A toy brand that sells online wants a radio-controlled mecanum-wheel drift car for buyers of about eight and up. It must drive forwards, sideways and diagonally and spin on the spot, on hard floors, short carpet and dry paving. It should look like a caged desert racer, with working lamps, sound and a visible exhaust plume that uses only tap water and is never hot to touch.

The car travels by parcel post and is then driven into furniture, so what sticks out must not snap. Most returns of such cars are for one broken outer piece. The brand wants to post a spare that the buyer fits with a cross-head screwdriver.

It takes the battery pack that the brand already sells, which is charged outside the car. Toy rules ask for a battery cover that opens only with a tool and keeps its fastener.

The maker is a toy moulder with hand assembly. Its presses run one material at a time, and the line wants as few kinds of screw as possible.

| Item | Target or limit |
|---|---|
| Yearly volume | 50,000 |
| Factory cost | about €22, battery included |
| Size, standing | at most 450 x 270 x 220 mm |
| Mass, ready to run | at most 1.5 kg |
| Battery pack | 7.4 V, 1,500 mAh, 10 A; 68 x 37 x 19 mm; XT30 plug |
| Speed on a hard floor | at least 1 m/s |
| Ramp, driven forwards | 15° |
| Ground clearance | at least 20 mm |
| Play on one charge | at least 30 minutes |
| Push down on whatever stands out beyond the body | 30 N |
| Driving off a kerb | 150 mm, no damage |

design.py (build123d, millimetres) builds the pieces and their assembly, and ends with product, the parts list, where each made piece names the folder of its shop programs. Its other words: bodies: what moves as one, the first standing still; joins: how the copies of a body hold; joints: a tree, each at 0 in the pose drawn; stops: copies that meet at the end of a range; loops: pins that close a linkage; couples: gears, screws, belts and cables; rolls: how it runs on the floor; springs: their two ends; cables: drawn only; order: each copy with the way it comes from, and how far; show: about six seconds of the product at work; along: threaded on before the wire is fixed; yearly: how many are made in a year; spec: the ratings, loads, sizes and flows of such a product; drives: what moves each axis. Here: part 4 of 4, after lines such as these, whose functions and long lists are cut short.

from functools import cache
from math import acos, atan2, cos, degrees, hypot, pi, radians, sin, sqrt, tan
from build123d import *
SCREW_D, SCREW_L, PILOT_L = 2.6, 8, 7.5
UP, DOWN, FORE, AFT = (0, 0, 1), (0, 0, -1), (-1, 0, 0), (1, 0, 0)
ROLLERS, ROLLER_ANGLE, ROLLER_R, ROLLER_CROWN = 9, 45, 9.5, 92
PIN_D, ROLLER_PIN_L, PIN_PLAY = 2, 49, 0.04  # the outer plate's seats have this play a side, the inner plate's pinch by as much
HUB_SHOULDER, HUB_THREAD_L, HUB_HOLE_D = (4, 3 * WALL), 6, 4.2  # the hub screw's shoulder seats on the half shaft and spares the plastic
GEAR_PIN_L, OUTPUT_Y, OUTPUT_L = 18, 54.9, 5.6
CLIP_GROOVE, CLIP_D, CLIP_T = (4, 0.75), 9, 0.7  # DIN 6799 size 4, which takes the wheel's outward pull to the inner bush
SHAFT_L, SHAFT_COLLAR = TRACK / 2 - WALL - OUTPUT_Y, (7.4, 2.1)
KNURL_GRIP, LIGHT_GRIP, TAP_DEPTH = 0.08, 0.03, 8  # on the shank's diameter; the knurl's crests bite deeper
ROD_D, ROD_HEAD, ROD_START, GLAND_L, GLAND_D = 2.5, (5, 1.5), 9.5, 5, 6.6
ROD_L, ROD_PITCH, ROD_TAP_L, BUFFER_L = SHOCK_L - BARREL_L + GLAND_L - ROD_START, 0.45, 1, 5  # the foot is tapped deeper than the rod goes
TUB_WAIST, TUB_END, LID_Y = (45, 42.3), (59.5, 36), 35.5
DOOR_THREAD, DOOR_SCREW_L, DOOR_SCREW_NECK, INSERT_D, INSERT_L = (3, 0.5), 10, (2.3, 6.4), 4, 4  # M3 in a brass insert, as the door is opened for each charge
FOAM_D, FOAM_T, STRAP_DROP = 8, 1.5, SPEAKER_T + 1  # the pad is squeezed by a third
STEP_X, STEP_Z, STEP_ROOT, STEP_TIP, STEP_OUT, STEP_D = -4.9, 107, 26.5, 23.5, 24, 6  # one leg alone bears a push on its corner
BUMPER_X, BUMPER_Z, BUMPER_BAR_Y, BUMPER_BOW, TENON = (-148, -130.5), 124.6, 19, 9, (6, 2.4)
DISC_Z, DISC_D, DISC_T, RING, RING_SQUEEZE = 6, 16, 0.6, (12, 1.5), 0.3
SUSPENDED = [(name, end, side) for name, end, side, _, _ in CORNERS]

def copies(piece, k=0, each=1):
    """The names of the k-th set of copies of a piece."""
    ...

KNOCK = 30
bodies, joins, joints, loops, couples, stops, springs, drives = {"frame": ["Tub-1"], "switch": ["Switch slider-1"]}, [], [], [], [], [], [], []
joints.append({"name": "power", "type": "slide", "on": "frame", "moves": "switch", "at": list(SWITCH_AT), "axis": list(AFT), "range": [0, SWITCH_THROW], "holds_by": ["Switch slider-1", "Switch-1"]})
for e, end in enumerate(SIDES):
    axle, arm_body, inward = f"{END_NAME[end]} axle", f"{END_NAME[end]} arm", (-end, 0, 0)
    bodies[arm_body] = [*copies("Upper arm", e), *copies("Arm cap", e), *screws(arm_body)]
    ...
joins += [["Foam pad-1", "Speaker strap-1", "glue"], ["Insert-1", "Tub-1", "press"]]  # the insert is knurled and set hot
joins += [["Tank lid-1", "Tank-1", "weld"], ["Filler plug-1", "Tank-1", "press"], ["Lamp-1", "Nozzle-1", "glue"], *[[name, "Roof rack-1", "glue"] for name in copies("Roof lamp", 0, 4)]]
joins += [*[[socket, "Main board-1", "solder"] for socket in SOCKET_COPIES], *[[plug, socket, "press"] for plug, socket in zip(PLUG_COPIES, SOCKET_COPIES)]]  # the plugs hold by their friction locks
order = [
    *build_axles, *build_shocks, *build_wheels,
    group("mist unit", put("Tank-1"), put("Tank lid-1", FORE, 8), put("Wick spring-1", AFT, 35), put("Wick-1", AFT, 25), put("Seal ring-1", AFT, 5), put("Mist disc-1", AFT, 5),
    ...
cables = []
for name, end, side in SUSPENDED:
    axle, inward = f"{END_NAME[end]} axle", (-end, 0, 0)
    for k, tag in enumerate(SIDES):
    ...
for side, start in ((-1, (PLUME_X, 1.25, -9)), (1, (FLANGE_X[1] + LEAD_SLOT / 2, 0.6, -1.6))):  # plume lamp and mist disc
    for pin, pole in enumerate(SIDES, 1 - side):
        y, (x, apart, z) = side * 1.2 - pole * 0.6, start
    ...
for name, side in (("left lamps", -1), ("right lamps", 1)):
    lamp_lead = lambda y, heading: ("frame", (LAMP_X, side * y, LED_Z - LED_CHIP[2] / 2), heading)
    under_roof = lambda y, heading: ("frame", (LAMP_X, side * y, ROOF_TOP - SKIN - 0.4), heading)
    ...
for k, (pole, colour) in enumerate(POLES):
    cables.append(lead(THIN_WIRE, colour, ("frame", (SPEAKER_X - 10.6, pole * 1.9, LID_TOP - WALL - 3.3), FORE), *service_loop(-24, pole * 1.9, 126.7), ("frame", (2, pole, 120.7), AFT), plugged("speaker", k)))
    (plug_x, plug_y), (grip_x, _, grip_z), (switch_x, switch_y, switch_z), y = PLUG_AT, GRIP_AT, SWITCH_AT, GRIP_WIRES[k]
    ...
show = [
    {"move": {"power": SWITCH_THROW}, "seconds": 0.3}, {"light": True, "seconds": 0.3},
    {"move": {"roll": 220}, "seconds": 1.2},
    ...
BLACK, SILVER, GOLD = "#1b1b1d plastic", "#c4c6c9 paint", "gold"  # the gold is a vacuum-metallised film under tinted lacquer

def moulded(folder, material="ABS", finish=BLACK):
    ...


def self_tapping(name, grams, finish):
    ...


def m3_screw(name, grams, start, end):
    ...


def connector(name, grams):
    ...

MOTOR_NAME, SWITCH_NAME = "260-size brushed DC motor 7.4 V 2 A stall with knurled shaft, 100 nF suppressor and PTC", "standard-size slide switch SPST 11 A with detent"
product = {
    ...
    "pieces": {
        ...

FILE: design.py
        "Half shaft": {"folder": "half_shaft", "material": "cold-heading steel C10C", "finish": "zinc steel",
                       "threads": [{"male": False, "d": 3, "pitch": 0.5, "from": [0, 0, SHAFT_L], "to": [0, 0, SHAFT_L - TAP_DEPTH]}]},
        "Bush": moulded("bush", "acetal (POM)", "white plastic"), "Hex driver": moulded("hex_driver", "PA6"),
        "Inner plate A": moulded("inner_plate_a"), "Inner plate B": moulded("inner_plate_b"), "Outer plate A": moulded("outer_plate_a"), "Outer plate B": moulded("outer_plate_b"),
        "Hub cap": moulded("hub_cap", finish=GOLD),

        "Roller pin": {"folder": "roller_pin", "material": "stainless spring steel 301", "finish": "stainless steel"},
        "Roller core": moulded("roller_core", "PP", "#d8d8d8 plastic"), "Roller sleeve": moulded("roller_sleeve", "TPE", "black rubber"),
        "Tank": moulded("tank"), "Tank lid": moulded("tank_lid"), "Nozzle": moulded("nozzle"), "Filler plug": moulded("filler_plug", "silicone", "black rubber"),
        "Wick spring": {"folder": "wick_spring", "material": "stainless steel 304", "finish": "stainless steel"},
        "Main board": {"folder": "main_board", "material": "FR4", "finish": "green"},
        "Motor": {"bought": MOTOR_NAME, "material": "steel", "finish": "zinc steel", "grams": 19},
        "Motor rotor": {"bought": MOTOR_NAME, "material": "steel", "finish": "steel", "grams": 9},
        "Battery": {"bought": "Li-ion battery pack 7.4 V 1500 mAh 10 A, two 18650 cells with protection board and thermistor", "material": "PVC", "finish": "blue plastic", "grams": 85},
        "Battery plug": {"bought": "XT30 plug and socket 15 A", "material": "PA6", "finish": "yellow plastic", "grams": 2},
        "Socket": connector("B2B-XH-A header 3 A", 0.25), "Plug": connector("XHP-2 plug 3 A", 0.2),
        "Drive socket": connector("B4B-XH-A header 3 A", 0.45), "Drive plug": connector("XHP-4 plug 3 A", 0.4),
        "Mist socket": connector("B4B-PH-K header 2 A", 0.25), "Mist plug": connector("PHR-4 plug 2 A", 0.2),
        "Sound socket": connector("B2B-PH-K header 2 A", 0.15), "Sound plug": connector("PHR-2 plug 2 A", 0.1),
        "Supply socket": connector("B2P-VH header 10 A", 0.7), "Supply plug": connector("VHR-2N plug 10 A", 0.9),
        "Switch": {"bought": SWITCH_NAME, "material": "steel", "finish": "zinc steel", "grams": 6},
        "Switch slider": {"bought": SWITCH_NAME, "material": "PA6", "finish": BLACK, "grams": 1},
        "Speaker": {"bought": "speaker 27 mm 32 ohm 0.5 W", "material": "steel", "finish": "zinc steel", "grams": 6},
        "Foam pad": {"bought": f"self-adhesive foam pad {FOAM_D} x {FOAM_T}", "material": "foam", "finish": "black foam", "grams": 0.02},
        "Lamp": {"bought": "LED 3", "finish": "clear"},
        "Roof lamp": {"bought": "pre-wired white LED 3528 3 V 20 mA", "material": "PC", "finish": "clear", "grams": 0.05},
        "Buffer": {"bought": f"rubber tube {ROD_HEAD[0]} x {ROD_D}, cut {BUFFER_L} long", "material": "rubber NBR", "finish": "black rubber", "grams": 0.1},
        "Shaft clip": {"bought": f"DIN6799 {CLIP_GROOVE[0]}"},
        "Mist disc": {"bought": "piezo mesh atomiser disc 16 mm 110 kHz 1.5 W", "material": "stainless steel 304", "finish": "stainless steel", "grams": 0.8},  # the water passes its 5 micron pores, which are not drawn
        "Seal ring": {"bought": f"ORING {RING[0]}x{RING[1]}", "material": "silicone"},
        "Wick": {"bought": "humidifier wick, cotton, 5.8 x 20", "material": "felt", "finish": "white felt", "grams": 0.2},
        "Gear pin": {"bought": f"ISO2338 {PIN_D}x{GEAR_PIN_L}"},
        "Ball stud": self_tapping("ball stud 7 mm with hexagon socket and 2.9 x 7 tapping thread", 2.3, "blackened steel"),
        "Shoulder screw": self_tapping("shoulder screw 4 x 6 with 2.9 x 7 tapping thread", 1.3, "blackened steel"),
        "Screw": {"bought": f"TAPPING {SCREW_D}x{SCREW_L}"},
        "Hub screw": m3_screw("shoulder screw 4 x 6 with M3 x 6 thread and dry nylon locking patch", 1.3, 0, HUB_THREAD_L),
        "Door screw": m3_screw(f"captive pan head screw M3 x {DOOR_SCREW_L} with waisted shank and dry nylon locking patch", 0.7, DOOR_SCREW_NECK[1], DOOR_SCREW_L),
        "Tie screw": {"bought": f"TAPPING {SCREW_D}x{SCREW_L}", "finish": "blackened steel"},
        "Insert": {"bought": f"INSERT M3x{INSERT_L}"},
    },
    "bodies": bodies, "joins": joins, "joints": joints, "loops": loops, "couples": couples, "stops": stops, "springs": springs, "drives": drives,
    "rolls": {"along": list(FORE), "wheels": [[f"{name} wheel", *copies("Roller sleeve", k, 2 * ROLLERS)] for k, (name, _, _) in enumerate(SUSPENDED)]},
    "cables": cables,
    "order": order,
    "show": show,
    "spec": {"grams": 1440, "volts": 7.4,
             "loads": [{"on": piece, "newtons": KNOCK, "way": list(DOWN), "at": list(at)} for piece, at in (
                 ("Bumper-1", (BUMPER_X[0], 0, BUMPER_Z)), ("Wing-1", (155, 40, 185)), ("Side step-1", (STEP_X, -TUB_WAIST[1] - STEP_OUT, STEP_Z)))]},
}
